Packaging plants that stack cartons and sacks by hand need a machine to take over the lifting at the end of a line. We want a three-axis gantry palletizing robot. It picks a load from a conveyor, carries it over a pallet and sets it down square. It works indoors in a fenced cell, two shifts a day, at 5 to 40 °C and in cardboard dust. The control cabinet and the gripper are supplied separately. We expect to sell 40 a year, each set up on the customer's floor by two fitters with a forklift.

The reference cycle carries a load 1,300 mm along the cell and 1,100 mm across it. It lifts 900 mm at the pick, lowers 600 mm at the pallet and returns empty.

| Subject | Target or limit |
|---|---|
| Payload, with gripper | 100 kg |
| Horizontal working area | at least 2,100 x 1,700 mm |
| Gripper flange above floor | from 600 mm or lower to 1,550 mm or higher |
| Reference cycle, without gripping time | at most 9 s |
| Repeatability | ±0.5 mm |
| Floor area swept by all parts | at most 3.6 x 4.1 m |
| Height with the load raised | at most 3.8 m |
| Mass, without cabinet | at most 1,600 kg |
| Largest unit brought in | 3.4 x 1.0 m |
| Supply | 380 V three-phase, 5 kW; air at 6 bar |
| Gripper interface | ISO 9409-1-160-6-M10, and four M12 on a 160 mm square |
| Floor interface | M20 anchors in fours, on 480 mm squares |
| Stopping | category 1 stop to IEC 60204-1 |
| Cost to make | at most €20,000 |

**Design reasoning**

**What nine seconds and 100 kg ask for**

1. **Speeds.** I plan for more than the reference cycle: 1,450 mm along, 1,250 mm across and a 1,200 mm lift, all in 8 s. A smooth move of 1,450 mm in 2.2 s peaks at 1.5 x 1,450 / 2.2 = 990 mm/s and 6 x 1.45 / 2.2² = 1.8 m/s². X and Y therefore get 1,000 mm/s and Z 667 mm/s.

2. **Moving masses (estimates).** Ram 79 kg, carriage 74 kg, bridge with saddles 277 kg. With the payload, Z lifts 179 kg, Y moves 253 kg and X about 530 kg.

**Carrying a load that hangs in front of its beam**

3. **Two runways on four columns.** One runway with a cantilevered bridge would save two columns. With the same 200 mm tubes and the load 1.9 m out, the bridge sags 0.7 mm and the runway's twist adds 1.3 mm. The payload is 40% of that load, so setting it down would move the flange 0.8 mm, more than the repeatability allows. Held at both ends 2,660 mm apart, the bridge bends 2,480 x 2,660³ / (48 x 210,000 x 3.7e7) = 0.13 mm.

4. **Square tube for the bridge.** The ram hangs 265 mm in front of the bridge's centre. The tube twists about 0.0001 rad, which is 0.13 mm at the flange 1,380 mm below. An I-beam of that height is many times softer in twist.

5. **Walls of 8 mm, columns of 6 mm.** Walls of 12 mm in runways and bridge would add 2,880 mm² x 8.9 m of steel, about 200 kg, and lift the piece-by-piece sum of 1,440 kg over the mass limit. The columns need no cross ties: in a normal start they sway about 0.1 mm, and pallets pass freely between them.

6. **A single ram.** A telescopic one would stand lower but adds a second guide and drive. The single ram, a 110 x 6 mm tube 1,650 mm long, tops out at 3,446 mm with its hose, inside the ceiling limit. At 1.9 m/s² the payload bends it about 0.2 mm.

**Moving three axes with one set of parts**

7. **Rack and pinion.** A 32 mm ball screw 2.4 m long may turn at about 700 rpm before it whips. With a 32 mm lead that gives 0.4 m/s, less than half the need. A module 3 helical pinion with 20 teeth moves 200 mm a turn on every axis.

8. **Two X motors.** One motor with a cross shaft is the alternative. A 30 mm shaft over the span would lag 1.2 mm at peak torque, and a stiffer one brings couplings and bearings. A second motor is the same bought part as on Y, which serves the cost aim.

| Axis | Force needed | Rated force at the pinion |
|---|---|---|
| X, heavier side | 362 kg x 1.8 = 650 N | 3.2 x 10 x 0.95 / 0.0318 = 955 N |
| Y | 253 kg x 1.9 = 480 N | 955 N |
| Z | 179 kg x (9.8 + 3.0) = 2,290 N | 6.4 x 15 x 0.93 / 0.0318 = 2,800 N |

The 3.0 m/s² on Z belongs to a short empty lift and is taken with the full load to be safe. Rail friction and the rotors' inertia come out of the margin. The motors total 3 x 1 + 2 = 5 kW. The Z brake of 12 N m holds 12 x 15 / 0.0318 = 5,650 N against a hanging weight of 1,760 N. Worn or oily, it alone could let the ram down on whoever stands below, so the motor has a second brake of 6 N m, which holds 6 x 15 / 0.0318 = 2,830 N by itself. If both close at speed they brake with 18 N m, less than the motor's own peak of 3 x 6.4 = 19.2 N m; two of 12 N m would exceed it.

9. **Guides.** Size 30 profile rails carry X, size 25 carry Y and Z, with four blocks for each saddle, the carriage and the ram. Rails and racks lie against 4 mm shoulders, so nobody aligns them by indicator.

10. **Mesh.** Each drive sits on a slotted plate that two screws draw toward its rack, to 0.1 mm backlash. The reducer's 5 arcmin adds 0.05 mm.

**Straight seats on crooked tube**

11. **Welded strips, then milling.** Milling whole beam faces, or buying machined beams, costs more than the job is worth. Instead 28 rail strips and 11 rack strips are welded on, the weldments are pressed straight and stress relieved, and the strips are milled and ground. Only these strips and the plates at the joints are machined, not the beams' faces. This choice serves the cost aim most.

12. **Materials.** The frame is S235 tube and plate. X stops are S355, because a full buffer blow puts about 225 MPa into their lugs; so are the strikers, which take the same blow. Saddles, carriage and housing are milled 6061, a third of steel's weight where every kilogram is accelerated.

**Stopping before the end**

13. Each range has slow-down flags 60 mm before its ends, limit flags 6 mm beyond and buffers 25 mm beyond. At peak force the heavier side of X stops from full speed in about 75 mm, of the 85 mm to its buffer. From 500 mm/s it needs an estimated 19.5 mm of the 20.5 mm after the limit trips. That margin is thin and must be tested.

**Eleven lines to a moving bridge**

14. One connector on a column takes four power and four encoder cables, a fieldbus cable, earth and air. The Z encoder's cable also feeds the second Z brake, from a relay of its own, so that no single relay or cable holds both brakes open. All run through an energy chain beside the left runway, and those for the carriage go on through one behind the bridge; a third chain takes air and one signal cable to the ram. Plug couplings at both ends of the X chain let the bridge come off without unwiring. Two fieldbus boxes collect ten switches. One pump oils four felt pinions, since two shifts in dust leave no time for hand oiling.

**Making 40 a year**

- No piece justifies a mould or press tool.
- Flat pieces: laser-cut, the thick seats plasma-cut.
- Trays, shelf, guide and brackets: laser-cut and bent, inner radius 1.5 thicknesses.
- Tubes: sawn and drilled; vent or cable holes come before welding.
- Saddles, carriage, housing and drive plates: milled 6061.
- Bought: rails, racks, pinions, motors, reducers, chains, buffers and switches.

**Assembly and service**

1. Anchor and level the columns; dowel and bolt on the runways.
2. Fit X racks, rails, blocks and saddles.
3. Lower the bridge onto the left saddle's dowels. Run it end to end, then tighten the right foot, which floats 2 mm each way.
4. Draw the two X drives into mesh. Fit Y rack and rails, slide on the blocks, then bolt on the Y stops.
5. Hang the carriage on its blocks by two pins; hang the ram on its buffers.
6. Fit the closing side, placed by its own blocks, then the housing front.
7. Draw the Z and Y drives into mesh; fit chains and cables.
8. Test brakes and stops, then run under load.

**Check against the brief**

| Target | Verdict |
|---|---|
| Payload 100 kg | met by calculation: lifting takes 2,290 N of the 2,800 N rated; load test to follow |
| Working area | met: 2,400 x 1,870 mm |
| Flange height | met: 509 to 1,709 mm |
| Cycle | met by calculation: 8 s over longer moves |
| Repeatability | to be tested; backlash and reducer play give 0.15 mm |
| Swept floor | met: 3,246 x 3,693 mm |
| Height | met: 3,446 mm |
| Mass | met by calculation: a sum over the pieces gives about 1,440 kg; to be weighed |
| Largest unit | met: runway 3,050 x 460 mm |
| Set-up by two fitters with a forklift | not shown: the heaviest unit, a runway, weighs about 220 kg, but a trial set-up is needed |
| Supply | met by calculation: peak force times peak speed gives 950 W on X, 450 W on Y and 1,530 W on Z, together 2.9 kW before losses; air line for 6 bar |
| Gripper and floor interfaces | met; a gripper centres in the 100 mm bore, as the plate has no round rim; the buyer must still confirm that his does |
| Category 1 stop | provided for in the cabinet; to be tested |
| Two shifts, temperature, dust | to be tested; blocks have end seals, racks and rails are open; the life of guides and drives is still to be worked out |
| Cost | not costed; welded strips, shared drives and tool-free processes serve it |

The ram must be propped before anyone works under it: both its brakes hold through the same clamping hub, reducer and pinion, and nothing arrests it if one of those breaks. The prop isn't in the model yet. Hub, reducer and pinion must pass the motor's peak of 19.2 N m, five times the 1,760 x 0.0318 / 15 = 3.7 N m that the hanging weight puts on the motor. A prop does nothing for someone who steps in to pick up a fallen carton. For that the Z motor has its second brake, which springs shut when its current stops and holds 1.6 times the hanging weight without the first. The controller tries each Z brake alone at the start of every shift, since a worn one would go unnoticed behind the other. Against a break in the shared parts that person has no protection yet: before release the ram needs a clamp on its rail, or the fence a gate that stays locked until the ram is down on its buffers.

Trade-offs I accept:

- Changing the front X blocks means taking the bridge off; the Y blocks need the ram or the Y drive removed.
- The Z motor, 30 mm longer for its second brake, sweeps about 500 mm past the base plates at one end, so the fence must allow for it.
- Long weldments need a step of their own: the runways, the bridge and the ram are pressed straight within 1 mm after welding, then stress relieved, and measured again before milling. One that has moved further goes back to the press and the oven.
- The short arcs at the ends of bends and hems need brushing by hand.

design.py (build123d, millimetres) builds the pieces and their assembly, and ends with product, the parts list, where each made piece names the folder of its shop programs. Its other words: bodies: what moves as one, the first standing still; joins: how the copies of a body hold; joints: a tree, each at 0 in the pose drawn; loops: pins that close a linkage; couples: gears, screws, belts and cables; cables: drawn only; order: each copy with the way it comes from, and how far; show: about six seconds of the product at work; stands: false if it is held, hung or bolted down; mounted: what a wall, door or bench holds; carries: the load of its use; yearly: how many are made in a year; spec: the ratings, loads, sizes and flows of such a product; drives: what moves each axis; tools: tool points with their payload. Part 1 of 3:

FILE: design.py
"""Three-axis gantry palletizing robot: X along the runways (y), Y along the bridge (x), Z upright."""
import math
from collections import defaultdict, namedtuple

from build123d import *

# ---------------------------------------------------------------- standards
Thread = namedtuple("Thread", "pitch core clear sink head key")
METRIC = {5: Thread(0.8, 4.2, 5.5, 10, 8.5, 4), 6: Thread(1, 5, 6.6, 11, 10, 5), 8: Thread(1.25, 6.8, 9, 15, 13, 6),
          10: Thread(1.5, 8.5, 11, 18, 16, 8), 12: Thread(1.75, 10.2, 13.5, 20, 18, 10),
          16: Thread(2, 14, 17.5, 26, 24, 14), 20: Thread(2.5, 17.5, 22, 33, 30, 17)}
LEAD_IN, PLAIN_WASHER_T = 0.5, {8: 1.6, 10: 2}
EDGE_BREAK = 0.3  # on the cut edges that a hand meets
KNOCK_OUT = {8: 5, 10: 6.6}  # the hole behind a dowel's shoulder, which vents it and takes a drift
FLOAT = 2  # how far a screw and its washer can shift each way in a floating hole
DOWEL_SLOT_RUN, DOWEL_SLOT_PLAY = 2, 0.04  # the room of a dowel in its slot, along y and across
# kind: plain, ream, dowel or slot (size is the diameter); clear, sunk, floating, tap or blind (size is the thread). They go down from face.
Holes = namedtuple("Holes", "kind size spots face depth sink fine", defaults=(0, 0))
COUNTERBORED = "sunk", "floating"
Window = namedtuple("Window", "face length width radius depth")  # a cut-out in a tube's wall
# A bent piece: its flat base counter-clockwise, flanges as {number of the edge: height over the underside}, and the leg of their hem.
Sheet = namedtuple("Sheet", "thickness outline flanges holes hem", defaults=(0,))


def level(z):
    return Plane.XY.offset(z)


def grid(xs, ys):
    return [(x, y) for x in xs for y in ys]


def pair(distance, middle=0):
    return [middle - distance / 2, middle + distance / 2]


def row(length, pitch, middle=0):
    count = round(length / pitch)
    return [middle + (k - (count - 1) / 2) * pitch for k in range(count)]


def square(circle):
    return grid(pair(circle / math.sqrt(2)), pair(circle / math.sqrt(2)))


def oblong(x0, x1, y0, y1):
    return [(x0, y0), (x1, y0), (x1, y1), (x0, y1)]


def tap_drill(holes):
    return holes.size - holes.fine if holes.fine else METRIC[holes.size].core


def clear_size(holes):
    return METRIC[holes.size].clear if holes.kind != "floating" else holes.size + 2 * FLOAT


def sink_size(holes):
    return METRIC[holes.size].sink if holes.kind != "floating" else 2 * (holes.size + FLOAT)


def drilled_depth(holes):
    return holes.depth + 3 * METRIC[holes.size].pitch


# ---------------------------------------------------------------- frame
SPAN, BAY = 2660, 2650
TUBE, WALL, CORNER = 200, 8, 12
COLUMN_LENGTH, COLUMN_WALL = 1405, 6
BASE, BASE_T, ANCHORS = 540, 20, 480
GUSSET_W, GUSSET_H, GUSSET_T, GUSSET_TOE = 80, 180, 12, 8
CAP_W, CAP_L, CAP_T, CAP_WINDOW = 300, 350, 27, 160
CAP_BOLTS = grid(pair(250), pair(300))
CAP_DOWELS, DOWEL_SEAT = grid(pair(250), [0]), 20
RUNWAY_LENGTH, END_T = 3010, 6
CAP_Z = BASE_T + COLUMN_LENGTH
RUNWAY_Z = CAP_Z + 2 * CAP_T
RUNWAY_TOP = RUNWAY_Z + TUBE
CABLE_HOLE, INLET_Z, OUTLET_Z = 50, 400, 1380
INLET_SCREWS, EARTH_DROP = grid(pair(110), pair(40)), 130
INSERTS, INSERT_W, INSERT_L = row(84, 14), 12, 34  # the base connector's modules

# ---------------------------------------------------------------- guides and racks
Guide = namedtuple("Guide", "width height pitch screw sink sink_d block_w block_l total floor holes thread seal")
SIZE_30 = Guide(28, 26, 80, 8, 12, 14, 60, 70, 45, 6, 40, 10, 13)  # profile rail 30, square block
SIZE_25 = Guide(23, 22, 60, 6, 9, 11, 48, 58, 40, 5.5, 35, 8, 13)  # profile rail 25, square block
GAUGE, RAIL_PAD_T, RAM_PAD_T = 160, 10, 8
SHOULDER, DATUM_PIN, DATUM_SEAT = 4, 8, 16  # rails and racks lie against a shoulder, and one row of blocks against two pins
DATUM_GRIP = 0.02  # nothing shuts these pins in, so their seats are reamed under size
GREASE_DROP, GREASE_DEPTH = 9, 7  # the port in a block's end cap, below the block's top
MODULE, TEETH, PRESSURE, BACKLASH, LEAD = 3, 20, 20, 0.1, 200
PITCH_R = LEAD / (2 * math.pi)
TOOTH_PITCH = LEAD / TEETH
HELIX = math.degrees(math.acos(MODULE * TEETH / (2 * PITCH_R)))
FLANK_SLOPE = math.tan(math.radians(PRESSURE)) / math.cos(math.radians(HELIX))
RACK, RACK_BACK, RACK_HOLE, RACK_SCREWS, RACK_SINK, RACK_GAP = 29, -42, 9, 125, 9, 2
RACK_PIN_SEAT = 12  # each length of a rack has two pins, whose holes it brings drilled to 7.7
MESH = RACK - MODULE + PITCH_R  # pinion centre from the rack's back
PINION_OFF = RACK_BACK + MESH
X_RACK_PAD_T = RAIL_PAD_T + SIZE_30.total - RACK_GAP - RACK
Y_RACK_PAD_T = RAIL_PAD_T + SIZE_25.total - RACK_GAP - RACK
Z_RACK_PAD_T, Z_RACK_BACK = Y_RACK_PAD_T, -38
# A beam's own frame: x along it against the axis, z out of the face with the rack, the rack's teeth toward +y.
Run = namedtuple("Run", "length middle parts")  # parts: the lengths that its pad, and a rack too, is butted from
X_RAIL, X_RACK = Run(2880, 40, 4), Run(2790, -40, 3)
Y_RAIL, Y_RACK = Run(2320, -40, 3), Run(2310, -50, 3)
Z_RAIL, Z_RACK = Run(1640, 0, 3), Run(1500, -60, 2)
X_TRAVEL, Y_TRAVEL, Z_TRAVEL = 2400, 1870, 1200
# A pad's own y runs from the middle of its rail, or the back of its rack: the shoulder stands from start to datum.
Pad = namedtuple("Pad", "run pitch start datum end seat")
PAD_GAP = 1  # a pad is welded on in lengths, each a pitch from the next


def rail_pad(run, guide, start, end, seat):
    return Pad(run, round(run.length / guide.pitch) * guide.pitch / run.parts, start, -guide.width / 2, end, seat)


def rack_pad(run, seat):
    """It ends behind the tooth roots, clear of the pinion."""
    return Pad(run, run.length / run.parts, -5, 0, 20, seat)


X_RAIL_PAD, X_RACK_PAD = rail_pad(X_RAIL, SIZE_30, -20, 15, RAIL_PAD_T), rack_pad(X_RACK, X_RACK_PAD_T)
Y_RAIL_PAD, Y_RACK_PAD = rail_pad(Y_RAIL, SIZE_25, -17, 13, RAIL_PAD_T), rack_pad(Y_RACK, Y_RACK_PAD_T)
Z_RAIL_PAD, Z_RACK_PAD = rail_pad(Z_RAIL, SIZE_25, -17, 13, RAM_PAD_T), rack_pad(Z_RACK, Z_RACK_PAD_T)

# ---------------------------------------------------------------- ends of travel
# A slow-down flag begins SLOW_ZONE before each end of a range, a limit flag LIMIT_BEYOND past it and the buffer OVERRUN past it.
# An axis that meets the slow-down flag at over 500 mm/s is stopped at peak force: from 1000 mm/s the heavier side of X needs 75
# of the 85 to the buffer, with 4 ms to react. A limit flag stays off its switch's face within the range, and trips it about 4.5 beyond;
# from 500 mm/s X needs 19.5 of the 20.5 that follow.
SWITCH_D = 12
SLOW_ZONE, LIMIT_BEYOND, OVERRUN = 60, SWITCH_D / 2, 25
FLAG_L, FLAG_W, FLAG_T = 50, 14, 8
SLOW_FLAG_L = SLOW_ZONE + FLAG_L
# A buffer takes its joules within half its height. Unbraked at full speed, with payload and rotors, the heavier side of X brings
# 202 J and Y 147 J; the ram brings 100 J to its two upper buffers going down, and 50 J to the two lower ones going up.
Buffer = namedtuple("Buffer", "diameter height stud stud_l joules")
X_BUFFER, Y_BUFFER = Buffer(60, 45, 10, 15, 250), Buffer(50, 45, 10, 15, 175)
Z_BUFFER, DROP_BUFFER = Buffer(30, 20, 8, 10, 28), Buffer(40, 40, 8, 10, 100)
X_BUFFER_Z = RAIL_PAD_T + SIZE_30.total
X_STOP_T, X_STOP_OFF, X_STOP_LUG = 20, 10, [(42, 0), (30, 64), (16, 80)]  # the lug's half width at each height
STRIKER_T, STRIKER_W, STRIKER_SCREWS, STRIKER_TONGUE = 10, 184, pair(160), (RACK_BACK + RACK + 3, 42)

# ---------------------------------------------------------------- drives
# A drive's own frame: the beam's directions, z = 0 at the reducer's flange.
PLATE_T, DRIVE_T, PINION_PASS = 28, 15, 86
DRIVE_L, DRIVE_W, DRIVE_SLOTS = 140, 180, grid(row(150, 50), pair(154))
Z_DRIVE_L, Z_DRIVE_W, Z_DRIVE_SLOTS = 230, 165, grid(pair(202), row(174, 58))
SLOT_L, SLOT_W = 15, 9
MESH_L, MESH_W, MESH_GAP, MESH_SCREWS, DRAW_SCREWS = 100, 18, 4, 80, 50
REDUCER, REDUCER_PILOT, REDUCER_BOLTS, SHAFT = 115, 110, 130, 32  # planetary reducer, frame 115
REDUCER_FLANGE, REDUCER_D, RING_FROM, RING_TO, REDUCER_L = 14, 108, 32, 86, 155
MOTOR, MOTOR_PILOT, MOTOR_BOLTS, MOTOR_SHAFT = 100, 95, 115, 19  # servo motor, flange 100
MOTOR_FLANGE, MOTOR_CASE_L, MOTOR_L = 12, 150, 200
SECOND_BRAKE = 30  # the lifting motor is so much longer, for a brake that holds the ram without the first
XY_STACK, Z_STACK = 45, 74  # length of the laminations
SOCKETS, SOCKET_Z, SOCKET_OUT, PLUG_L = pair(32), 32, MOTOR / 2 + 12, 40
LEADS, LEAD_OFF, LEAD_OUT = (24, 176), -24, MOTOR / 2 + 58
PINION_W, HUB_D, HUB_L, KEY_W, KEY_H, KEY_L, KEYWAY = 31, 50, 19, 10, 8, 40, 19.3  # key DIN 6885 A
HUB_FILLET, KEYWAY_R, KEY_GRIP = 1.2, 0.5, 0.02
# Two taper roller bearings 32008 (C 53 kN, C0 71 kN) stand back to back on the output. Under the lifting pinion the outer one
# carries 4.5 kN with the rated load hanging, and 22 kN at the motor's peak.
OUTPUT_BEARINGS, OUTPUT_BEARING_W = (-5, 27), 19
CARRIER_Z = OUTPUT_BEARINGS[1] + OUTPUT_BEARING_W
PINION_Z = -(DRIVE_T + PLATE_T + RACK_GAP + RACK / 2)
SHAFT_END, SHAFT_SHOULDER = PINION_Z - PINION_W / 2 + 1, PINION_Z + PINION_W / 2 + HUB_L
KEY_FLOOR = Plane((SHAFT / 2 - 5, 0, (SHAFT_END + SHAFT_SHOULDER) / 2), (0, 0, 1), (1, 0, 0))
CLAMP_OFF, CLAMP_Z, CLAMP_SEAT = 15, 138, 5  # the screw of the reducer's clamping hub
WASHER_D, WASHER_T, WASHER_SINK = 44, 10, 27
FELT_W, AXLE_HEAD, AXLE_INLET = 24, 19, -15
AXLE_SEAT = RACK / 2 + RACK_GAP
AXLE_END = AXLE_SEAT + 14

# ---------------------------------------------------------------- bridge
BRIDGE_LENGTH, BRIDGE_Y = 2900, 1100
BRIDGE_FRONT, BRIDGE_BACK = pair(TUBE, BRIDGE_Y)
SADDLE_W, SADDLE_FRONT, SADDLE_BACK, FOOT_L = 250, -135, 335, 260  # from the bridge's middle
X_DRIVE_Y, X_BLOCKS = 260, (-75, 160)
X_FELT_Y, X_OIL_HOLE = 60, (20, 140)
SADDLE_Z = RUNWAY_TOP + RAIL_PAD_T + SIZE_30.total
FOOT_Z = SADDLE_Z + PLATE_T
BRIDGE_Z = FOOT_Z + CAP_T + TUBE / 2
BRIDGE_TOP = BRIDGE_Z + TUBE / 2
# Only the left foot is dowelled. The right one floats until the bridge has been run from end to end, and is tightened last.
FOOT_SCREWS, FOOT_DOWELS = grid(pair(110), pair(228)), grid(pair(210), [0])
X_SWITCHES, Y_TRACKS, Z_TRACKS = [(0, 148), (20, 176), (40, 148)], row(75, 25, BRIDGE_Y), row(75, 25)  # limit, slow-down, limit
SWITCH_L, SWITCH_GAP = 90, 2
Y_STOP_X, Y_STOP_Z, Y_STOP_W, Y_STOP_T, Y_STOP_H = 1235, 1862, 70, 20, 80
Y_FOOT_FROM, Y_FOOT_TO, Y_FOOT_T, Y_PAD_T, Y_PAD_RIM = -46, 26, 15, 12, 3
Y_STOP_SCREWS, Y_STOP_DOWELS = grid([-32], pair(44)), grid([-14], pair(20))  # the dowels take the blow, the screws its prying
BRIDGE_GROMMETS, BRIDGE_BOX_X = (-1410, 1140), -1362
BOX_L, BOX_W, BOX_H, BOX_SCREWS, BOX_PORTS, PORT_H = 166, 30, 24, pair(152), row(135, 15), 50

# ---------------------------------------------------------------- carriage and ram
CARRIAGE_X, HOUSING_Z, HOUSING_H = 855, 1770, 375
CARRIAGE_W, WING_X, WING_H = 300, 310, 240
CARRIAGE_BACK = BRIDGE_FRONT - RAIL_PAD_T - SIZE_25.total
CARRIAGE_FRONT = CARRIAGE_BACK - PLATE_T
Y_DRIVE_X, Y_BLOCKS, FELT_OFF = 235, (-15, 235), 80
RAM, RAM_WALL, RAM_CORNER, RAM_LENGTH, RAM_Y, RAM_Z = 110, 6, 9, 1650, 835, 525
SIDE_T, SIDE_IN = 20, RAM / 2 + RAM_PAD_T + SIZE_25.total
HOUSING_W, SIDE_MID = 2 * (SIDE_IN + SIDE_T), SIDE_IN + SIDE_T / 2
FRONT_Y = RAM_Y - RAM / 2 - Z_RACK_PAD_T - RACK - RACK_GAP
SIDE_W = CARRIAGE_FRONT - FRONT_Y
SIDE_SCREWS, SIDE_DOWELS, SIDE_DOWEL_SEAT = (25, 115, 260, 350), (75, 300), 16
CLOSING_SCREWS = (11, 260, 305, 350)  # the right side has no dowels and goes on last: its rear screws are reached under and over the bridge
Z_DRIVE_X, Z_DRIVE_H, Z_BLOCKS = Z_RACK_BACK + MESH, 245, (50, 300)
TOOL_L, TOOL_W, TOOL_T, TOOL_SQUARE = 270, 200, 16, 160
TOOL_CIRCLE, TOOL_PILOT, TOOL_PILOT_DEPTH = 160, 100, 8  # flange ISO 9409-1-160-6-M10
COVER_Z, COVER_L, COVER_W, COVER_T, COVER_SCREWS = RAM_Z + 130, 120, 90, 3, grid(pair(100), pair(70))  # over a hand hole in the ram's back
TOOL_SOCKETS, FITTING, FITTING_L = [(-16, -14), (16, 14)], 16, 14  # signal and air, in that cover
PLUG_T, TOP_L, TOP_W, TOP_T, TOP_SCREWS, HOSE_HOLE = 15, 240, 170, 12, grid(pair(70), pair(70)), 24
RAM_TOP = RAM_Z + RAM_LENGTH + PLUG_T
Z_STOP_X, Z_STOP_W, Z_STOP_H, Z_STOP_OUT, Z_STOP_SCREWS = 79, 40, 80, 50, pair(46)  # the upper buffers land on two blocks in the housing
Z_STOPS = grid(pair(2 * Z_STOP_X), [RAM_TOP - DROP_BUFFER.height - OVERRUN - Z_STOP_H / 2 - HOUSING_Z])
LOW_BUFFERS, HIGH_BUFFERS = [(SIDE_MID, -50), (-SIDE_MID, 50)], grid(pair(2 * Z_STOP_X), [58])
Z_OIL_HOLE, Z_SWITCH_H, Y_SWITCH_X = (48, 304), 330, 20

# ---------------------------------------------------------------- energy chains
LINK, CHAIN_R, CHAIN_H, CHEEK, CHAIN_PIN = 68, 85, 44, 3.5, 14
X_CHAIN_W, Y_CHAIN_W, CHAIN_W = 140, 115, 90
LINK_BEND, END_L, END_SCREW, END_SCREWS = 48, 46, 36, pair(50)
CHAIN_OUT = 2 * CHAIN_R + CHAIN_H
POWER, SIGNAL, AIR, SENSOR, OIL, EARTH = 10, 6, 8, 4, 4, 4  # diameters of the lines
BAY_PLAY, DIVIDER = 2, 2  # in a chain each line has a bay of its own
CARRIAGE_LINES = {"bus": SIGNAL, "Y power": POWER, "Y encoder": SIGNAL, "Z power": POWER, "Z encoder": SIGNAL, "air": AIR, "earth": EARTH}
X_LINES = {"X left power": POWER, "X left encoder": SIGNAL, "X right power": POWER, "X right encoder": SIGNAL, **CARRIAGE_LINES}
Y_LINES = {**CARRIAGE_LINES, "X right oil": OIL, "X left oil": OIL}
Z_LINES = {"air": AIR, "tool": SIGNAL}
COUPLING_L, COUPLING_OFF = 90, 70  # a plug coupling lies behind each end of the X chain
TRAY_T, TRAY_RIM, TRAY_H, ARM_T = 2, 5, 30, 6
HEM_R, HEM_LEG = 2, 8  # the trays' rims are hemmed inward, so that hand and chain meet no cut edge
X_CHAIN_X, X_TRAY_Z, X_TRAY_Y, X_FIXED_Y, X_TOW_Y = -SPAN / 2 - 235, 1418, (-1260, 1150), 70, 1310
X_BRACKETS, TOW_SCREWS = row(2600, 650), pair(70, 45)
CHAIN_Y, Y_CHAIN_Y = BRIDGE_BACK + 53, BRIDGE_BACK + 66
Y_TRAY_Z, Y_TRAY_X, Y_FIXED_X, Y_TOW_X = 1727, (-1150, 1080), -110, -70
Y_BRACKETS = row(2400, 600)
TOW_BLOCK, TOW_BLOCK_L, SHELF_T, HANGER_T = 60, 80, 8, 8
SHELF_Z = Y_TRAY_Z + TRAY_T + CHAIN_OUT + TOW_BLOCK
SHELF_SCREWS, SHELF_SCREW_H, SHELF_BOX = row(210, 70, -20), 38, (-60, 1108)
PUMP_AT, PUMP_D, PUMP_H, PUMP_SCREWS, PUMP_OUTLETS, OUTLET_H = (-213, 1078), 60, 110, grid(pair(76), [0]), row(28, 7), 40
CLIP_R, CLIP_T, CLIP_SCREW, SHELF_CLIP = 11.5, 2, 18, Plane((-380, 1210, SHELF_T), (1, -1, 0), (0, 0, 1))
SHELF_EARTH, BRIDGE_EARTHS = (-115, 1150), grid([-1400], (47, 70))
Z_FIXED_X, Z_FIXED_Z, Z_MOVING_Z = -423, 2205, 1895  # the chain's two ends
Z_LINKS = 18
GUIDE_T, GUIDE_H, GUIDE_TOP = 3, 56, 2482
GUIDE_X = Z_FIXED_X - CHAIN_H / 2 - GUIDE_T
HANGER_X = Z_FIXED_X + 2 * CHAIN_R + CHAIN_H / 2
HANGER_SCREWS, HANGER_HOLE = grid(pair(36, -38), [68]), (-180, 1170)  # the hanger ties the chain's moving end to the ram
Chain = namedtuple("Chain", "name kind width lines links origin along across end way fixed moving")
CHAINS = X_CHAIN, Y_CHAIN, Z_CHAIN = [
    Chain("X", "X chain", X_CHAIN_W, X_LINES, 24, Vector(X_CHAIN_X, X_FIXED_Y, X_TRAY_Z + TRAY_T + CHAIN_H / 2),
          Vector(0, -1, 0), Vector(0, 0, 1), X_FIXED_Y - X_TOW_Y + END_SCREW, -1, "frame", "bridge"),
    Chain("Y", "Y chain", Y_CHAIN_W, Y_LINES, 20, Vector(Y_FIXED_X, Y_CHAIN_Y, Y_TRAY_Z + TRAY_T + CHAIN_H / 2),
          Vector(1, 0, 0), Vector(0, 0, 1), CARRIAGE_X + Y_TOW_X + END_SCREW - Y_FIXED_X, 1, "bridge", "carriage"),
    Chain("Z", "Chain", CHAIN_W, Z_LINES, Z_LINKS, Vector(CARRIAGE_X + Z_FIXED_X, CHAIN_Y, Z_FIXED_Z),
          Vector(0, 0, 1), Vector(1, 0, 0), Z_MOVING_Z - Z_FIXED_Z, 1, "carriage", "ram")]

# ---------------------------------------------------------------- holes of the made pieces
UNDER = Plane((0, 0, 0), (-1, 0, 0), (0, 0, -1))  # a plate's underside: x runs the other way


def from_under(spots):
    return [(-x, y) for x, y in spots]


def stations(pad):
    return row(pad.pitch * pad.run.parts, pad.pitch, pad.run.middle)


def rail_spots(run, guide, ys=(0,)):
    return grid(row(run.length, guide.pitch, run.middle), ys)


def rack_spots(pad, middles, back=0):
    return [spot for middle in middles for spot in grid(row(pad.pitch, RACK_SCREWS, middle), [back + RACK_HOLE])]


def rack_pins(pad, middles):
    """Between the two outer screws at each end of each length."""
    return [spot for middle in middles for spot in grid(pair(2 * row(pad.pitch, RACK_SCREWS)[-1] - RACK_SCREWS, middle), [RACK_HOLE])]


def flank(side, size):
    """The side wall of a beam that looks along side * y."""
    return Plane((0, side * size / 2, -size / 2), (1, 0, 0), (0, side, 0))


def mesh_y(width):
    return -(width / 2 + MESH_GAP + MESH_W / 2)


def drive_seat(x, y, turn, slots, width, felt):
    """What a drive needs of the plate that carries it."""
    def spots(own):
        return [tuple((Pos(x, y) * Rot(0, 0, turn) * Pos(*p)).position)[:2] for p in own]
    return [Holes("plain", PINION_PASS, [(x, y)], level(PLATE_T), PLATE_T),
            Holes("tap", 8, spots([*slots, (felt, 0)]), level(PLATE_T), PLATE_T),
            Holes("tap", 6, spots(grid(pair(MESH_SCREWS), [mesh_y(width)])), level(PLATE_T), PLATE_T)]


def block_spots(centres, guide):
    return [p for x, y in centres for p in grid(pair(guide.holes, x), pair(guide.holes, y))]


def drive_plate_holes(width):
    """The plate lies with its reducer side down."""
    return [Holes("sunk", 8, square(REDUCER_BOLTS), level(DRIVE_T), DRIVE_T, 8.5),
            Holes("blind", 6, grid(pair(DRAW_SCREWS), [DRIVE_T / 2]), Plane.XZ.offset(width / 2), 18)]


def rail_pad_holes(pad, guide):
    return [Holes("tap", guide.screw, grid(row(pad.pitch, guide.pitch), [0]), level(pad.seat), pad.seat)]


def rack_pad_holes(pad):
    return [Holes("tap", 8, rack_spots(pad, [0]), level(pad.seat), pad.seat),
            Holes("dowel", 8, rack_pins(pad, [0]), level(pad.seat), pad.seat, RACK_PIN_SEAT)]


def datum_pins(spots, thickness):
    """In the face that lies on the blocks."""
    return Holes("dowel", DATUM_PIN - DATUM_GRIP, from_under(spots), UNDER, thickness, DATUM_SEAT)


def side_seats(spots, face):
    """A round seat and a slot for two dowels of the housing's side: the slot takes up the scatter of their distance"""
    return [Holes("dowel", 8, spots[:1], face, PLATE_T, SIDE_DOWEL_SEAT), Holes("slot", 8, spots[1:], face, SIDE_DOWEL_SEAT)]


def beside_block(guide):
    return (guide.block_w + DATUM_PIN) / 2


BASE_HOLES = [Holes("clear", 20, grid(pair(ANCHORS), pair(ANCHORS)), level(BASE_T), BASE_T),  # floor anchors M20
              Holes("tap", 20, grid(pair(ANCHORS / 3), pair(ANCHORS)), level(BASE_T), BASE_T)]  # levelling screws
COLUMN_SIDE = Plane((-TUBE / 2, 0, -BASE_T), (0, 0, 1), (-1, 0, 0))
INLET = Window(Plane(COLUMN_SIDE.location * Pos(INLET_Z, 0)), 88, 40, 6, COLUMN_WALL)
CABLE_COLUMN_HOLES = [Holes("plain", CABLE_HOLE, [(OUTLET_Z, 0)], COLUMN_SIDE, COLUMN_WALL),
                      Holes("tap", 5, [(INLET_Z + z, y) for z, y in INLET_SCREWS], COLUMN_SIDE, COLUMN_WALL),
                      Holes("tap", 6, [(INLET_Z - EARTH_DROP, 0)], COLUMN_SIDE, COLUMN_WALL)]
CAP_HOLES = [Holes("tap", 16, CAP_BOLTS, level(CAP_T), CAP_T), Holes("dowel", 10, CAP_DOWELS, level(CAP_T), CAP_T, DOWEL_SEAT)]
SEAT_HOLES = [Holes("sunk", 16, CAP_BOLTS, level(CAP_T), CAP_T, 17), Holes("ream", 10, CAP_DOWELS, UNDER, CAP_T)]
FOOT_HOLES = [Holes("floating", 10, FOOT_SCREWS, level(CAP_T), CAP_T, 12), Holes("ream", 10, FOOT_DOWELS, UNDER, CAP_T)]
RUNWAY_HOLES = [Holes("tap", 8, rail_spots(X_RAIL, SIZE_30, pair(GAUGE)) + rack_spots(X_RACK_PAD, stations(X_RACK_PAD), RACK_BACK), level(0), WALL),
                Holes("plain", 8, grid(pair(BAY), [0]), UNDER.offset(TUBE), WALL)]  # vents
BRIDGE_HOLES = [Holes("tap", 6, rail_spots(Y_RAIL, SIZE_25, pair(GAUGE)), level(0), WALL),
                Holes("tap", 8, rack_spots(Y_RACK_PAD, stations(Y_RACK_PAD), RACK_BACK), level(0), WALL),
                Holes("tap", 10, [(end * (Y_STOP_X + x), BRIDGE_Z - Y_STOP_Z + y) for end in (-1, 1) for x, y in Y_STOP_SCREWS], level(0), WALL),
                Holes("plain", CABLE_HOLE, grid(BRIDGE_GROMMETS, [0]), UNDER.offset(TUBE), WALL),
                Holes("tap", 6, BRIDGE_EARTHS, UNDER.offset(TUBE), WALL),
                Holes("tap", 5, grid([BRIDGE_BOX_X], BOX_SCREWS), UNDER.offset(TUBE), WALL)]
HAND_HOLE = Window(Plane((RAM_Z + RAM_LENGTH / 2 - COVER_Z, 0, -RAM), (1, 0, 0), (0, 0, -1)), 80, 60, 10, RAM_WALL)
RAM_HOLES = [Holes("tap", 8, rack_spots(Z_RACK_PAD, stations(Z_RACK_PAD), Z_RACK_BACK), level(0), RAM_WALL),
             *[Holes("tap", 6, rail_spots(Z_RAIL, SIZE_25), flank(side, RAM), RAM_WALL) for side in (-1, 1)],
             Holes("tap", 5, COVER_SCREWS, HAND_HOLE.face, RAM_WALL)]
COVER_HOLES = [Holes("clear", 5, COVER_SCREWS, level(COVER_T), COVER_T), Holes("plain", FITTING + 0.5, TOOL_SOCKETS, level(COVER_T), COVER_T)]
X_RAIL_PAD_HOLES, X_RACK_PAD_HOLES = rail_pad_holes(X_RAIL_PAD, SIZE_30), rack_pad_holes(X_RACK_PAD)
Y_RAIL_PAD_HOLES, Y_RACK_PAD_HOLES = rail_pad_holes(Y_RAIL_PAD, SIZE_25), rack_pad_holes(Y_RACK_PAD)
Z_RAIL_PAD_HOLES, Z_RACK_PAD_HOLES = rail_pad_holes(Z_RAIL_PAD, SIZE_25), rack_pad_holes(Z_RACK_PAD)
X_STOP_HOLES = [Holes("tap", X_BUFFER.stud, [(X_STOP_OFF, X_BUFFER_Z)], level(X_STOP_T), X_STOP_T)]
STRIKER_HOLES = [Holes("clear", 8, grid(STRIKER_SCREWS, [PLATE_T / 2]), level(STRIKER_T), STRIKER_T)]
Y_BUFFER_OUT = BRIDGE_FRONT - Y_PAD_T - CARRIAGE_BACK + PLATE_T / 2
Y_STOP_HOLES = [Holes("tap", Y_BUFFER.stud, [(0, Y_BUFFER_OUT)], level(Y_STOP_T), Y_STOP_T)]
Y_STOP_FOOT_HOLES = [Holes("clear", 10, Y_STOP_SCREWS, level(Y_FOOT_T), Y_FOOT_T),
                     Holes("ream", 10, from_under(Y_STOP_DOWELS), UNDER, Y_FOOT_T)]
Y_STOP_PAD_HOLES = [Holes("tap", 10, Y_STOP_SCREWS, level(Y_PAD_T), Y_PAD_T), Holes("ream", 10, Y_STOP_DOWELS, level(Y_PAD_T), Y_PAD_T)]
STRIKER_SEATS = [Plane((0, y, PLATE_T / 2), (1, 0, 0), (0, way, 0)) for y, way in ((SADDLE_FRONT + STRIKER_T, -1), (SADDLE_BACK - STRIKER_T, 1))]
SADDLE_EDGE = Plane((-SADDLE_W / 2, 0, PLATE_T / 2), (0, 1, 0), (-1, 0, 0))
SADDLE_DATUM = datum_pins(grid([GAUGE / 2 + beside_block(SIZE_30)], X_BLOCKS), PLATE_T)
SADDLE_HOLES = [Holes("sunk", 8, block_spots(grid(pair(GAUGE), X_BLOCKS), SIZE_30), level(PLATE_T), PLATE_T, 11),
                *drive_seat(PINION_OFF, X_DRIVE_Y, -90, DRIVE_SLOTS, DRIVE_W, X_DRIVE_Y - X_FELT_Y),
                Holes("tap", 10, FOOT_SCREWS, level(PLATE_T), PLATE_T),
                Holes("dowel", 10, FOOT_DOWELS, level(PLATE_T), PLATE_T, DOWEL_SEAT),
                Holes("tap", SWITCH_D, X_SWITCHES, level(PLATE_T), PLATE_T, fine=1),
                Holes("plain", 5, [X_OIL_HOLE], level(PLATE_T), PLATE_T),
                SADDLE_DATUM,
                *[Holes("blind", 8, grid(STRIKER_SCREWS, [0]), seat, 17) for seat in STRIKER_SEATS],
                Holes("blind", 8, [(X_TOW_Y - BRIDGE_Y + y, 0) for y in TOW_SCREWS], SADDLE_EDGE, 16)]
HOUSING_SCREWS, HOUSING_DOWELS = grid(pair(2 * SIDE_MID), SIDE_SCREWS), grid([-SIDE_MID], SIDE_DOWELS)
Y_RAIL_H = BRIDGE_Z - HOUSING_Z
REAR_SCREWS, CLOSING_SPOTS = grid([SIDE_MID], SIDE_SCREWS), grid([-SIDE_MID], CLOSING_SCREWS)  # seen from behind
EDGE_CLIPS = [Plane((x, SHELF_Z + SHELF_T + CLIP_R - HOUSING_Z, PLATE_T / 2), (0, 0, -x), (x, 0, 0)) for x in pair(CARRIAGE_W)]
CARRIAGE_DATUM = datum_pins(grid(Y_BLOCKS, [Y_RAIL_H + GAUGE / 2 + beside_block(SIZE_25)]), PLATE_T)
CARRIAGE_HOLES = [Holes("sunk", 6, block_spots(grid(Y_BLOCKS, pair(GAUGE, Y_RAIL_H)), SIZE_25), level(PLATE_T), PLATE_T, 10),
                  Holes("sunk", 8, REAR_SCREWS, UNDER, PLATE_T, 9),
                  Holes("sunk", 8, CLOSING_SPOTS, UNDER, PLATE_T, 9),
                  Holes("sunk", 10, [(x, h + y) for x, h in Z_STOPS for y in Z_STOP_SCREWS], UNDER, PLATE_T, 11),
                  *drive_seat(Y_DRIVE_X, Y_RAIL_H - PINION_OFF, 180, DRIVE_SLOTS, DRIVE_W, FELT_OFF),
                  *side_seats(HOUSING_DOWELS, level(PLATE_T)),
                  Holes("dowel", 10, Z_STOPS, level(PLATE_T), PLATE_T, DOWEL_SEAT),
                  CARRIAGE_DATUM,
                  Holes("tap", 8, grid(SHELF_SCREWS, [SHELF_Z + SHELF_SCREW_H - HOUSING_Z]), level(PLATE_T), PLATE_T),
                  Holes("tap", SWITCH_D, grid(Z_TRACKS, [Z_SWITCH_H]), level(PLATE_T), PLATE_T, fine=1),
                  Holes("plain", 5, [Z_OIL_HOLE], level(PLATE_T), PLATE_T),
                  *[Holes("blind", 5, [(0, CLIP_SCREW)], edge, 12) for edge in EDGE_CLIPS]]
Z_STOP_HOLES = [Holes("blind", 10, grid([0], Z_STOP_SCREWS), UNDER, 21), Holes("ream", 10, [(0, 0)], UNDER, 22)]
FRONT_HOLES = [Holes("sunk", 8, HOUSING_SCREWS, level(PLATE_T), PLATE_T, 9),
               *drive_seat(Z_DRIVE_X, Z_DRIVE_H, -90, Z_DRIVE_SLOTS, Z_DRIVE_W, FELT_OFF),
               *side_seats(from_under(HOUSING_DOWELS), UNDER)]
# A side plate's own frame: x from the ram's middle toward the bridge, y up, z = 0 on the blocks. The left one stands on its head.
SIDE_FROM, SIDE_TO = FRONT_Y - RAM_Y, CARRIAGE_FRONT - RAM_Y
SIDE_EDGES = [Plane((x, 0, SIDE_T / 2), (0, 1, 0), (way, 0, 0)) for x, way in ((SIDE_FROM, -1), (SIDE_TO, 1))]
SIDE_BLOCKS = [HOUSING_H - h for h in Z_BLOCKS]
SIDE_DATUM = datum_pins(grid([beside_block(SIZE_25)], SIDE_BLOCKS), SIDE_T)
SIDE_HOLES = [Holes("sunk", 6, block_spots(grid([0], SIDE_BLOCKS), SIZE_25), level(SIDE_T), SIDE_T, 11),
              SIDE_DATUM,
              *[Holes("blind", 8, grid(SIDE_SCREWS, [0]), edge, 20) for edge in SIDE_EDGES],
              *[Holes("ream", 8, grid(SIDE_DOWELS, [0]), edge, 18) for edge in SIDE_EDGES]]
CLOSING_HOLES = [Holes("sunk", 6, block_spots(grid([0], Z_BLOCKS), SIZE_25), level(SIDE_T), SIDE_T, 11),
                 *[Holes("blind", 8, grid(heights, [0]), edge, 20) for heights, edge in zip((SIDE_SCREWS, CLOSING_SCREWS), SIDE_EDGES)]]
DRIVE_HOLES, Z_DRIVE_HOLES = drive_plate_holes(DRIVE_W), drive_plate_holes(Z_DRIVE_W)
MESH_HOLES = [Holes("sunk", 6, grid(pair(MESH_SCREWS), [0]), level(DRIVE_T), DRIVE_T, 7),
              Holes("clear", 6, grid(pair(DRAW_SCREWS), [DRIVE_T / 2]), Plane.XZ.offset(MESH_W / 2), MESH_W)]
TOOL_SCREWS = [tuple(Vector(TOOL_CIRCLE / 2, 0).rotate(Axis.Z, angle))[:2] for angle in range(30, 360, 60)]
TOOL_HOLES = [Holes("tap", 12, grid(pair(TOOL_SQUARE), pair(TOOL_SQUARE)), UNDER, TOOL_T),  # for a gripper's plain plate
              Holes("tap", 10, TOOL_SCREWS, UNDER, TOOL_T),
              Holes("ream", 10, [(TOOL_CIRCLE / 2, 0)], UNDER, TOOL_T),  # the one pin lets a gripper on one way round only
              Holes("tap", 8, LOW_BUFFERS, level(TOOL_T), TOOL_T)]
RAM_PLUG_HOLES = [Holes("tap", 8, TOP_SCREWS, level(PLUG_T), PLUG_T), Holes("plain", 40, [(0, 0)], level(PLUG_T), PLUG_T)]
TOP_HOLES = [Holes("sunk", 8, TOP_SCREWS, level(TOP_T), TOP_T, 8.5),
             Holes("tap", 8, HIGH_BUFFERS + HANGER_SCREWS, level(TOP_T), TOP_T),
             Holes("plain", HOSE_HOLE, [(0, 0)], level(TOP_T), TOP_T)]
TOW_BLOCK_HOLES = [Holes("clear", 6, grid([0], END_SCREWS), level(TOW_BLOCK), TOW_BLOCK)]


# ---------------------------------------------------------------- bent pieces: the inner radius is 1.5 thicknesses
def bend_radius(thickness):
    return 1.5 * thickness


def knee(thickness):
    return bend_radius(thickness) + thickness


def tray(chain, ends, screws):
    half = chain.width / 2 + TRAY_RIM + 2 * HEM_R + TRAY_T - knee(TRAY_T)
    return Sheet(TRAY_T, oblong(*ends, -half, half), {0: TRAY_H, 2: TRAY_H},
                 [Holes("clear", 6, grid(screws, END_SCREWS), level(TRAY_T), TRAY_T)], HEM_LEG)


def tray_bracket(chain, reach, height):
    return Sheet(ARM_T, oblong(-chain.width / 2 - TRAY_RIM, reach - knee(ARM_T), -25, 25), {1: height},
                 [Holes("tap", 6, grid(END_SCREWS, [0]), level(ARM_T), ARM_T)])


def outside(x):
    """The outer face of a flange that looks along x: its spots are (y, z) where x is positive."""
    return Plane((x, 0, 0), (0, math.copysign(1, x), 0), (x, 0, 0))


X_TRAY = tray(X_CHAIN, X_TRAY_Y, [*X_BRACKETS, X_FIXED_Y + END_SCREW, X_FIXED_Y + END_SCREW + COUPLING_OFF])
Y_TRAY = tray(Y_CHAIN, Y_TRAY_X, [*Y_BRACKETS, Y_FIXED_X - END_SCREW])
X_BRACKET = tray_bracket(X_CHAIN, 155, RUNWAY_Z - X_TRAY_Z + ARM_T)
Y_BRACKET = tray_bracket(Y_CHAIN, 93, BRIDGE_Z - TUBE / 2 - Y_TRAY_Z + ARM_T)
TOW_Z, TOW_REACH = X_TRAY_Z + TRAY_T + CHAIN_OUT, -SPAN / 2 - SADDLE_W / 2 - X_CHAIN_X
TOW_ARM = Sheet(ARM_T, oblong(-X_CHAIN_W / 2, TOW_REACH - knee(ARM_T), -14, 94), {1: FOOT_Z - TOW_Z},
                [Holes("clear", 8, grid(TOW_SCREWS, [SADDLE_Z + PLATE_T / 2 - TOW_Z]), outside(TOW_REACH), ARM_T),
                 Holes("clear", 6, grid(END_SCREWS, [0, COUPLING_OFF]), level(ARM_T), ARM_T)])
SHELF_NEAR, SHELF_LEFT = CARRIAGE_BACK + knee(SHELF_T), GUIDE_X - SHELF_T + knee(SHELF_T)
CHAIN_NEAR, CHAIN_FAR = pair(CHAIN_W, CHAIN_Y)
TOW_FAR = Y_CHAIN_Y + TOW_BLOCK_L / 2
FIXED_SCREW_H = Z_FIXED_Z - END_SCREW - SHELF_Z  # these screws clamp the chain's end and the guide to the shelf's upright
SHELF = Sheet(SHELF_T, [(-145, SHELF_NEAR), (95, SHELF_NEAR), (95, 1050), (-45, TOW_FAR), (-95, TOW_FAR), (-95, 1190), (-330, 1190),
                        (-330, CHAIN_FAR), (SHELF_LEFT, CHAIN_FAR), (SHELF_LEFT, CHAIN_NEAR), (-415, CHAIN_NEAR), (-345, 1090), (-145, 990)],
              {0: 55, 8: FIXED_SCREW_H + 17},
              [Holes("clear", 8, grid(SHELF_SCREWS, [SHELF_SCREW_H]), Plane.XZ.offset(-CARRIAGE_BACK), SHELF_T),
               Holes("clear", 6, [(Y_TOW_X, Y_CHAIN_Y + y) for y in END_SCREWS], level(SHELF_T), SHELF_T),
               Holes("tap", SWITCH_D, grid([Y_SWITCH_X], Y_TRACKS), level(SHELF_T), SHELF_T, fine=1),
               Holes("tap", 5, [(SHELF_BOX[0], SHELF_BOX[1] + y) for y in BOX_SCREWS], level(SHELF_T), SHELF_T),
               Holes("tap", 5, [(PUMP_AT[0] + x, PUMP_AT[1] + y) for x, y in PUMP_SCREWS], level(SHELF_T), SHELF_T),
               Holes("tap", 5, [(0, CLIP_SCREW)], SHELF_CLIP, SHELF_T),
               Holes("tap", 6, [SHELF_EARTH], level(SHELF_T), SHELF_T),
               Holes("tap", 6, [(y - CHAIN_Y, SHELF_SCREW_H) for y in END_SCREWS], outside(GUIDE_X - SHELF_T), SHELF_T),
               Holes("clear", 6, [(y - CHAIN_Y, FIXED_SCREW_H) for y in END_SCREWS], outside(GUIDE_X - SHELF_T), SHELF_T)])
GUIDE_HALF = CHAIN_W / 2 + 5 + GUIDE_T - knee(GUIDE_T)
CHAIN_GUIDE = Sheet(GUIDE_T, oblong(knee(SHELF_T) + 2, GUIDE_TOP - SHELF_Z, -GUIDE_HALF, GUIDE_HALF), {0: GUIDE_H, 2: GUIDE_H},
                    [Holes("clear", 6, grid((SHELF_SCREW_H, FIXED_SCREW_H), END_SCREWS), level(GUIDE_T), GUIDE_T)])
# The hanger is bent upside down: its x is the carriage's -x, its z points down.
HANGER_Z = RAM_TOP + TOP_T + HANGER_T
HANGER_KNEE, HANGER_DROP, HANGER_END = -HANGER_X - knee(HANGER_T), HANGER_Z - Z_MOVING_Z + END_SCREW, CHAIN_FAR - 8
HANGER_RELIEF = HANGER_KNEE - HANGER_T / 2  # the edge beside the flange stands back from the bend
HANGER = Sheet(HANGER_T, [(-15, RAM_Y + 50), (75, RAM_Y + 50), (HANGER_RELIEF, 1130), (HANGER_RELIEF, CHAIN_NEAR), (HANGER_KNEE, CHAIN_NEAR),
                          (HANGER_KNEE, HANGER_END), (HANGER_KNEE - 6, HANGER_END)], {4: HANGER_DROP + END_L - END_SCREW},
               [Holes("clear", 8, [(-x, RAM_Y + y) for x, y in HANGER_SCREWS], level(HANGER_T), HANGER_T),
                Holes("plain", HOSE_HOLE, [(-HANGER_HOLE[0], HANGER_HOLE[1])], level(HANGER_T), HANGER_T),
                Holes("clear", 6, [(CHAIN_Y + y, HANGER_DROP) for y in END_SCREWS], outside(-HANGER_X), HANGER_T)])

# ---------------------------------------------------------------- features
ON_FLOOR = (Align.CENTER, Align.CENTER, Align.MIN)
BELOW = (Align.CENTER, Align.CENTER, Align.MAX)


def dowel_slots(holes):
    for lead_in, depth, taper in ((0, holes.depth, 0), (LEAD_IN, LEAD_IN, 45)):
        with BuildSketch(holes.face) as mouth, Locations(*holes.spots):
            SlotCenterToCenter(DOWEL_SLOT_RUN, holes.size + DOWEL_SLOT_PLAY + 2 * lead_in, rotation=90)
        extrude(mouth.sketch, amount=-depth, taper=taper, mode=Mode.SUBTRACT)


def drill(*patterns):
    """Cuts hole patterns into the part being built."""
    for holes in patterns:
        if holes.kind == "slot":
            dowel_slots(holes)
            continue
        radius = holes.size / 2
        with Locations(*[holes.face.location * Pos(*spot) for spot in holes.spots]):
            if holes.kind in COUNTERBORED:
                CounterBoreHole(clear_size(holes) / 2, sink_size(holes) / 2, holes.sink, holes.depth)
            elif holes.kind == "dowel":
                CounterBoreHole(KNOCK_OUT[round(holes.size)] / 2, radius, holes.sink, holes.depth)
                with Locations((0, 0, -holes.sink)):
                    Cone(radius / 2, radius, 0.3 * radius, align=BELOW, mode=Mode.SUBTRACT)
            else:
                radius = METRIC[holes.size].clear / 2 if holes.kind == "clear" else radius
                Cylinder(radius, holes.depth, align=BELOW, mode=Mode.SUBTRACT)
            if holes.kind == "blind":
                Cylinder(tap_drill(holes) / 2, drilled_depth(holes), align=BELOW, mode=Mode.SUBTRACT)
            if holes.kind in ("ream", "dowel"):
                Cone(radius, radius + LEAD_IN, LEAD_IN, align=BELOW, mode=Mode.SUBTRACT)


def steps(*rounds, mode=Mode.ADD):
    """Cylinders on the z axis, each (diameter, from, to)."""
    for diameter, start, end in rounds:
        with Locations((0, 0, start)):
            Cylinder(diameter / 2, end - start, align=ON_FLOOR, mode=mode)


def plate(outline, thickness, radius, holes=(), window=0):
    with BuildPart() as piece:
        with BuildSketch() as sketch:
            Polygon(*outline, align=None)
            if radius:
                fillet(sketch.vertices(), radius)
            if window:
                RectangleRounded(window, window, 20, mode=Mode.SUBTRACT)
        extrude(amount=thickness)
        drill(*holes)
    return piece.part


def centred(length, width):
    return oblong(*pair(length), *pair(width))


def box_tube(plane, size, wall, corner, length, holes=(), window=None):
    with BuildPart() as piece:
        with BuildSketch(plane):
            RectangleRounded(size, size, corner)
            RectangleRounded(size - 2 * wall, size - 2 * wall, corner - wall, mode=Mode.SUBTRACT)
        extrude(amount=length)
        if window:
            with BuildSketch(window.face):
                RectangleRounded(window.length, window.width, window.radius)
            extrude(amount=-window.depth, mode=Mode.SUBTRACT)
        drill(*holes)
    return piece.part


def beam(size, wall, corner, length, holes, window=None):
    return box_tube(Plane((-length / 2, 0, -size / 2), (0, 1, 0), (1, 0, 0)), size, wall, corner, length, holes, window)


def shouldered(pad, holes):
    top = pad.seat + SHOULDER
    with BuildPart() as piece:
        with BuildSketch(Plane.YZ):
            Polygon((pad.start, 0), (pad.end, 0), (pad.end, pad.seat), (pad.datum, pad.seat), (pad.datum, top), (pad.start, top), align=None)
        extrude(amount=(pad.pitch - PAD_GAP) / 2, both=True)
        drill(*holes)
    return piece.part


def cut_edges(part, thickness):
    """The square edges round both sides of a bent piece."""
    def is_square(edge):
        first, second = (face.normal_at(edge @ 0.5) for face in part.faces() if edge in face.edges())
        return abs(first.dot(second)) < 0.1
    return [edge for edge in part.edges() if is_square(edge) and not math.isclose(edge.length, thickness)]


def folded(sheet, edge_break=0):
    t, inner, outer = sheet.thickness, bend_radius(sheet.thickness), knee(sheet.thickness)
    with BuildPart() as piece:
        with BuildSketch():
            Polygon(*sheet.outline, align=None)
        extrude(amount=t)
        for edge, height in sheet.flanges.items():
            start, end = Vector(sheet.outline[edge]), Vector(sheet.outline[edge + 1])
            along = (start - end).normalized()
            with BuildSketch(Plane(end, Vector(0, 0, 1).cross(along), along)):
                with BuildLine():
                    RadiusArc((0, 0), (outer, outer), -outer)
                    if sheet.hem:
                        crown, lip = height - HEM_R - t, inner - 2 * HEM_R
                        Line((outer, outer), (outer, crown))
                        CenterArc((inner - HEM_R, crown), HEM_R + t, 0, 180)
                        Polyline((lip - t, crown), (lip - t, crown - sheet.hem), (lip, crown - sheet.hem), (lip, crown))
                        CenterArc((inner - HEM_R, crown), HEM_R, 0, 180)
                        Line((inner, crown), (inner, outer))
                    else:
                        Polyline((outer, outer), (outer, height), (inner, height), (inner, outer))
                    RadiusArc((inner, outer), (0, t), inner)
                    Line((0, t), (0, 0))
                make_face()
            extrude(amount=(start - end).length, dir=along)
        if edge_break:
            chamfer(cut_edges(piece.part, t), edge_break)
        drill(*sheet.holes)
    return piece.part


# ---------------------------------------------------------------- made pieces: frame
def make_base_plate():
    return plate(centred(BASE, BASE), BASE_T, 5, BASE_HOLES)


def make_column_tube():
    return box_tube(Plane.XY, TUBE, COLUMN_WALL, CORNER, COLUMN_LENGTH)


def make_cable_column_tube():
    return box_tube(Plane.XY, TUBE, COLUMN_WALL, CORNER, COLUMN_LENGTH, CABLE_COLUMN_HOLES, INLET)


def make_gusset():
    toe = GUSSET_TOE  # the heel is cut off to clear the tube's weld
    return plate([(toe, 0), (GUSSET_W, 0), (GUSSET_W, toe), (toe, GUSSET_H), (0, GUSSET_H), (0, toe)], GUSSET_T, 0)


def make_column_cap():
    return plate(centred(CAP_W, CAP_L), CAP_T, 5, CAP_HOLES, CAP_WINDOW)


def make_seat_plate():
    return plate(centred(CAP_W, CAP_L), CAP_T, 5, SEAT_HOLES, CAP_WINDOW)


def make_runway_tube():
    return beam(TUBE, WALL, CORNER, RUNWAY_LENGTH, RUNWAY_HOLES)


def make_end_plate():
    return plate(centred(TUBE, TUBE), END_T, CORNER)


def make_x_rail_pad():
    return shouldered(X_RAIL_PAD, X_RAIL_PAD_HOLES)


def make_x_rack_pad():
    return shouldered(X_RACK_PAD, X_RACK_PAD_HOLES)


def make_x_stop():
    """It closes the runway's end, welded all round; a full blow of 23 kN bends its lug with 225 MPa."""
    lug = [(X_STOP_OFF + half, h) for half, h in X_STOP_LUG] + [(X_STOP_OFF - half, h) for half, h in reversed(X_STOP_LUG)]
    with BuildPart() as piece:
        with BuildSketch() as sketch:
            with Locations((0, -TUBE / 2)):
                RectangleRounded(TUBE, TUBE, CORNER)
            Polygon(*lug, align=None)
            fillet([sketch.vertices().sort_by_distance((*corner, 0))[0] for corner in lug], X_STOP_T / 2)
        extrude(amount=X_STOP_T)
        drill(*X_STOP_HOLES)
    return piece.part


def make_switch_flag():
    return plate(centred(FLAG_L, FLAG_W), FLAG_T, 2)

def make_slow_flag():
    return plate(centred(SLOW_FLAG_L, FLAG_W), FLAG_T, 2)


def make_x_tray():
    return folded(X_TRAY)


def make_x_tray_bracket():
    return folded(X_BRACKET)


# ---------------------------------------------------------------- made pieces: bridge
def make_saddle():
    with BuildPart() as piece:
        with BuildSketch():
            with Locations((0, (SADDLE_FRONT + SADDLE_BACK) / 2)):
                RectangleRounded(SADDLE_W, SADDLE_BACK - SADDLE_FRONT, 5)
            with Locations((0, SADDLE_FRONT), (0, SADDLE_BACK)):
                SlotCenterToCenter(STRIKER_W + 2, 2 * STRIKER_T, mode=Mode.SUBTRACT)
        extrude(amount=PLATE_T)
        drill(*SADDLE_HOLES)
    return piece.part


def make_striker():
    """Let into each end of a saddle; its tongue reaches down beside the rack to meet the whole face of the buffer."""
    (left, right), (near, far), low, high = pair(STRIKER_W), STRIKER_TONGUE, -X_BUFFER.diameter / 2, PLATE_T - 1
    return plate([(left, 1), (near, 1), (near, low), (far, low), (far, 1), (right, 1), (right, high), (left, high)], STRIKER_T, 5, STRIKER_HOLES)


def make_bridge_foot():
    return plate(centred(SADDLE_W, FOOT_L), CAP_T, 5, FOOT_HOLES, CAP_WINDOW)


def make_bridge_tube():
    return beam(TUBE, WALL, CORNER, BRIDGE_LENGTH - 2 * END_T, BRIDGE_HOLES)


def make_y_rail_pad():
    return shouldered(Y_RAIL_PAD, Y_RAIL_PAD_HOLES)


def make_y_rack_pad():
    return shouldered(Y_RACK_PAD, Y_RACK_PAD_HOLES)


def make_y_stop():
    return plate(oblong(*pair(Y_STOP_W), Y_FOOT_T, Y_STOP_H), Y_STOP_T, 2, Y_STOP_HOLES)


def make_y_stop_foot():
    return plate(oblong(Y_FOOT_FROM, Y_FOOT_TO, *pair(Y_STOP_W)), Y_FOOT_T, 2, Y_STOP_FOOT_HOLES)


def make_y_stop_pad():
    return plate(oblong(Y_FOOT_FROM - Y_PAD_RIM, Y_FOOT_TO + Y_PAD_RIM, *pair(Y_STOP_W + 2 * Y_PAD_RIM)), Y_PAD_T, 5, Y_STOP_PAD_HOLES)


def make_y_tray():
    return folded(Y_TRAY)


def make_y_tray_bracket():
    return folded(Y_BRACKET)


def make_tow_arm():
    return folded(TOW_ARM)


# ---------------------------------------------------------------- made pieces: carriage and ram
def make_carriage_plate():
    half = CARRIAGE_W / 2
    with BuildPart() as piece:
        with BuildSketch() as sketch:
            Polygon((-half, 0), (WING_X, 0), (WING_X, WING_H), (half, WING_H), (half, HOUSING_H), (-half, HOUSING_H), align=None)
            corners = sketch.vertices().sort_by_distance((half, WING_H, 0))
            fillet(corners[1:], 3)
            fillet(sketch.vertices().sort_by_distance((half, WING_H, 0))[0], 12)
        extrude(amount=PLATE_T)
        drill(*CARRIAGE_HOLES)
    return piece.part


def make_housing_side():
    return plate(oblong(SIDE_FROM, SIDE_TO, 0, HOUSING_H), SIDE_T, 0, SIDE_HOLES)


def make_closing_side():
    return plate(oblong(SIDE_FROM, SIDE_TO, 0, HOUSING_H), SIDE_T, 0, CLOSING_HOLES)


def make_z_stop():
    return plate(centred(Z_STOP_W, Z_STOP_H), Z_STOP_OUT, 0, Z_STOP_HOLES)


def make_housing_front():
    return plate(oblong(*pair(HOUSING_W), 0, HOUSING_H), PLATE_T, 0.5, FRONT_HOLES)


def make_shelf():
    return folded(SHELF, EDGE_BREAK)


def make_tow_block():
    return plate(centred(20, TOW_BLOCK_L), TOW_BLOCK, 0, TOW_BLOCK_HOLES)


def make_chain_guide():
    return folded(CHAIN_GUIDE, EDGE_BREAK)


def make_ram_tube():
    return beam(RAM, RAM_WALL, RAM_CORNER, RAM_LENGTH, RAM_HOLES, HAND_HOLE)


def make_z_rail_pad():
    return shouldered(Z_RAIL_PAD, Z_RAIL_PAD_HOLES)


def make_z_rack_pad():
    return shouldered(Z_RACK_PAD, Z_RACK_PAD_HOLES)


def make_tool_plate():
    return plate(centred(TOOL_L, TOOL_W), TOOL_T, 8, [*TOOL_HOLES, Holes("ream", TOOL_PILOT, [(0, 0)], UNDER, TOOL_PILOT_DEPTH)])


def make_ram_cover():
    return plate(centred(COVER_L, COVER_W), COVER_T, 5, COVER_HOLES)


def make_ram_plug():
    return plate(centred(RAM, RAM), PLUG_T, RAM_CORNER, RAM_PLUG_HOLES)


def make_top_plate():
    return plate(centred(TOP_L, TOP_W), TOP_T, 8, TOP_HOLES)


def make_chain_hanger():
    return folded(HANGER, EDGE_BREAK)


# ---------------------------------------------------------------- made pieces: drives
def drive_plate(length, width, slots, holes):
    with BuildPart() as piece:
        with BuildSketch():
            RectangleRounded(length, width, 4)
            Circle(REDUCER_PILOT / 2, mode=Mode.SUBTRACT)  # H7 for the reducer's pilot
            with Locations(*slots):
                SlotOverall(SLOT_L, SLOT_W, rotation=90, mode=Mode.SUBTRACT)
        extrude(amount=DRIVE_T)
        chamfer(piece.edges().filter_by(GeomType.CIRCLE).group_by(SortBy.RADIUS)[-1].sort_by(Axis.Z)[0], LEAD_IN)
        drill(*holes)
    return piece.part


def make_drive_plate():
    return drive_plate(DRIVE_L, DRIVE_W, DRIVE_SLOTS, DRIVE_HOLES)


def make_z_drive_plate():
    return drive_plate(Z_DRIVE_L, Z_DRIVE_W, Z_DRIVE_SLOTS, Z_DRIVE_HOLES)


def make_mesh_block():
    return plate(centred(MESH_L, MESH_W), DRIVE_T, 0, MESH_HOLES)


def make_pinion_washer():
    with BuildPart() as piece:
        steps((WASHER_D, 0, WASHER_T))
        chamfer(piece.edges().sort_by(Axis.Z)[-1], 1)
        with Locations((0, 0, WASHER_T)):
            CounterSinkHole(METRIC[12].clear / 2, WASHER_SINK / 2, WASHER_T, 90)  # ISO 10642 M12
    return piece.part


# ---------------------------------------------------------------- bought pieces: guides and racks
def rail_outline(guide, play=0):
    w, h, groove = guide.width / 2 + play, guide.height, 3
    half = [(w - 1, 0), (w, 1), (w, 0.3 * h), (w - groove, 0.3 * h + groove), (w - groove, 0.6 * h), (w, 0.6 * h + groove), (w, h - 2 + play), (w - 2, h + play)]
    return half + [(-y, z) for y, z in reversed(half)]


def rail(run, guide):
    with BuildPart() as piece:
        with BuildSketch(Plane.YZ.offset(run.middle - run.length / 2)):
            Polygon(*rail_outline(guide), align=None)
        extrude(amount=run.length)
        with Locations(*[(x, y, guide.height) for x, y in rail_spots(run, guide)]):
            CounterBoreHole(METRIC[guide.screw].clear / 2, guide.sink_d / 2, guide.sink, guide.height)
    return piece.part


def make_x_rail():
    return rail(X_RAIL, SIZE_30)


def make_y_rail():
    return rail(Y_RAIL, SIZE_25)


def make_z_rail():
    return rail(Z_RAIL, SIZE_25)


def rail_cap(guide):
    """Tapped in flush over a rail's screw, so that the wipers run on a closed face."""
    with BuildPart() as piece:
        Cylinder(guide.sink_d / 2 + 0.02, guide.sink - guide.screw - 0.5, align=BELOW)
    return piece.part


def guide_block(guide):
    with BuildPart() as piece:
        with BuildSketch(Plane.YZ.offset(-guide.block_l / 2)):
            Polygon(*oblong(*pair(guide.block_w), guide.floor, guide.total), align=None)
            Polygon(*rail_outline(guide, 0.03), align=None, mode=Mode.SUBTRACT)
        extrude(amount=guide.block_l)
        drill(Holes("tap", guide.screw, block_spots([(0, 0)], guide), level(guide.total), guide.thread + 1),
              *[Holes("plain", 3, seal_screws(guide), end, 7) for end in block_ends(guide)])
    return piece.part


def seal_screws(guide):
    return grid(pair(guide.width), [guide.total - GREASE_DROP])


def block_ends(guide):
    return [Plane((end * guide.block_l / 2, 0, 0), (0, end, 0), (end, 0, 0)) for end in (1, -1)]


def grease_port(guide):
    return Plane((guide.block_l / 2 + guide.seal, 0, guide.total - GREASE_DROP), (0, 1, 0), (1, 0, 0))


def make_grease_nipple():
    with BuildPart() as piece:
        with BuildSketch():
            RegularPolygon(3.5, 6, major_radius=False)
        extrude(amount=3)
        with BuildSketch(Plane.XZ):
            Polygon((0, -5.5), (3, -5.5), (3, 3), (2.2, 5.5), (3.25, 7.5), (3.25, 8), (2.2, 10), (0, 10), align=None)
        revolve(axis=Axis.Z)
        Hole(1)
    return piece.part
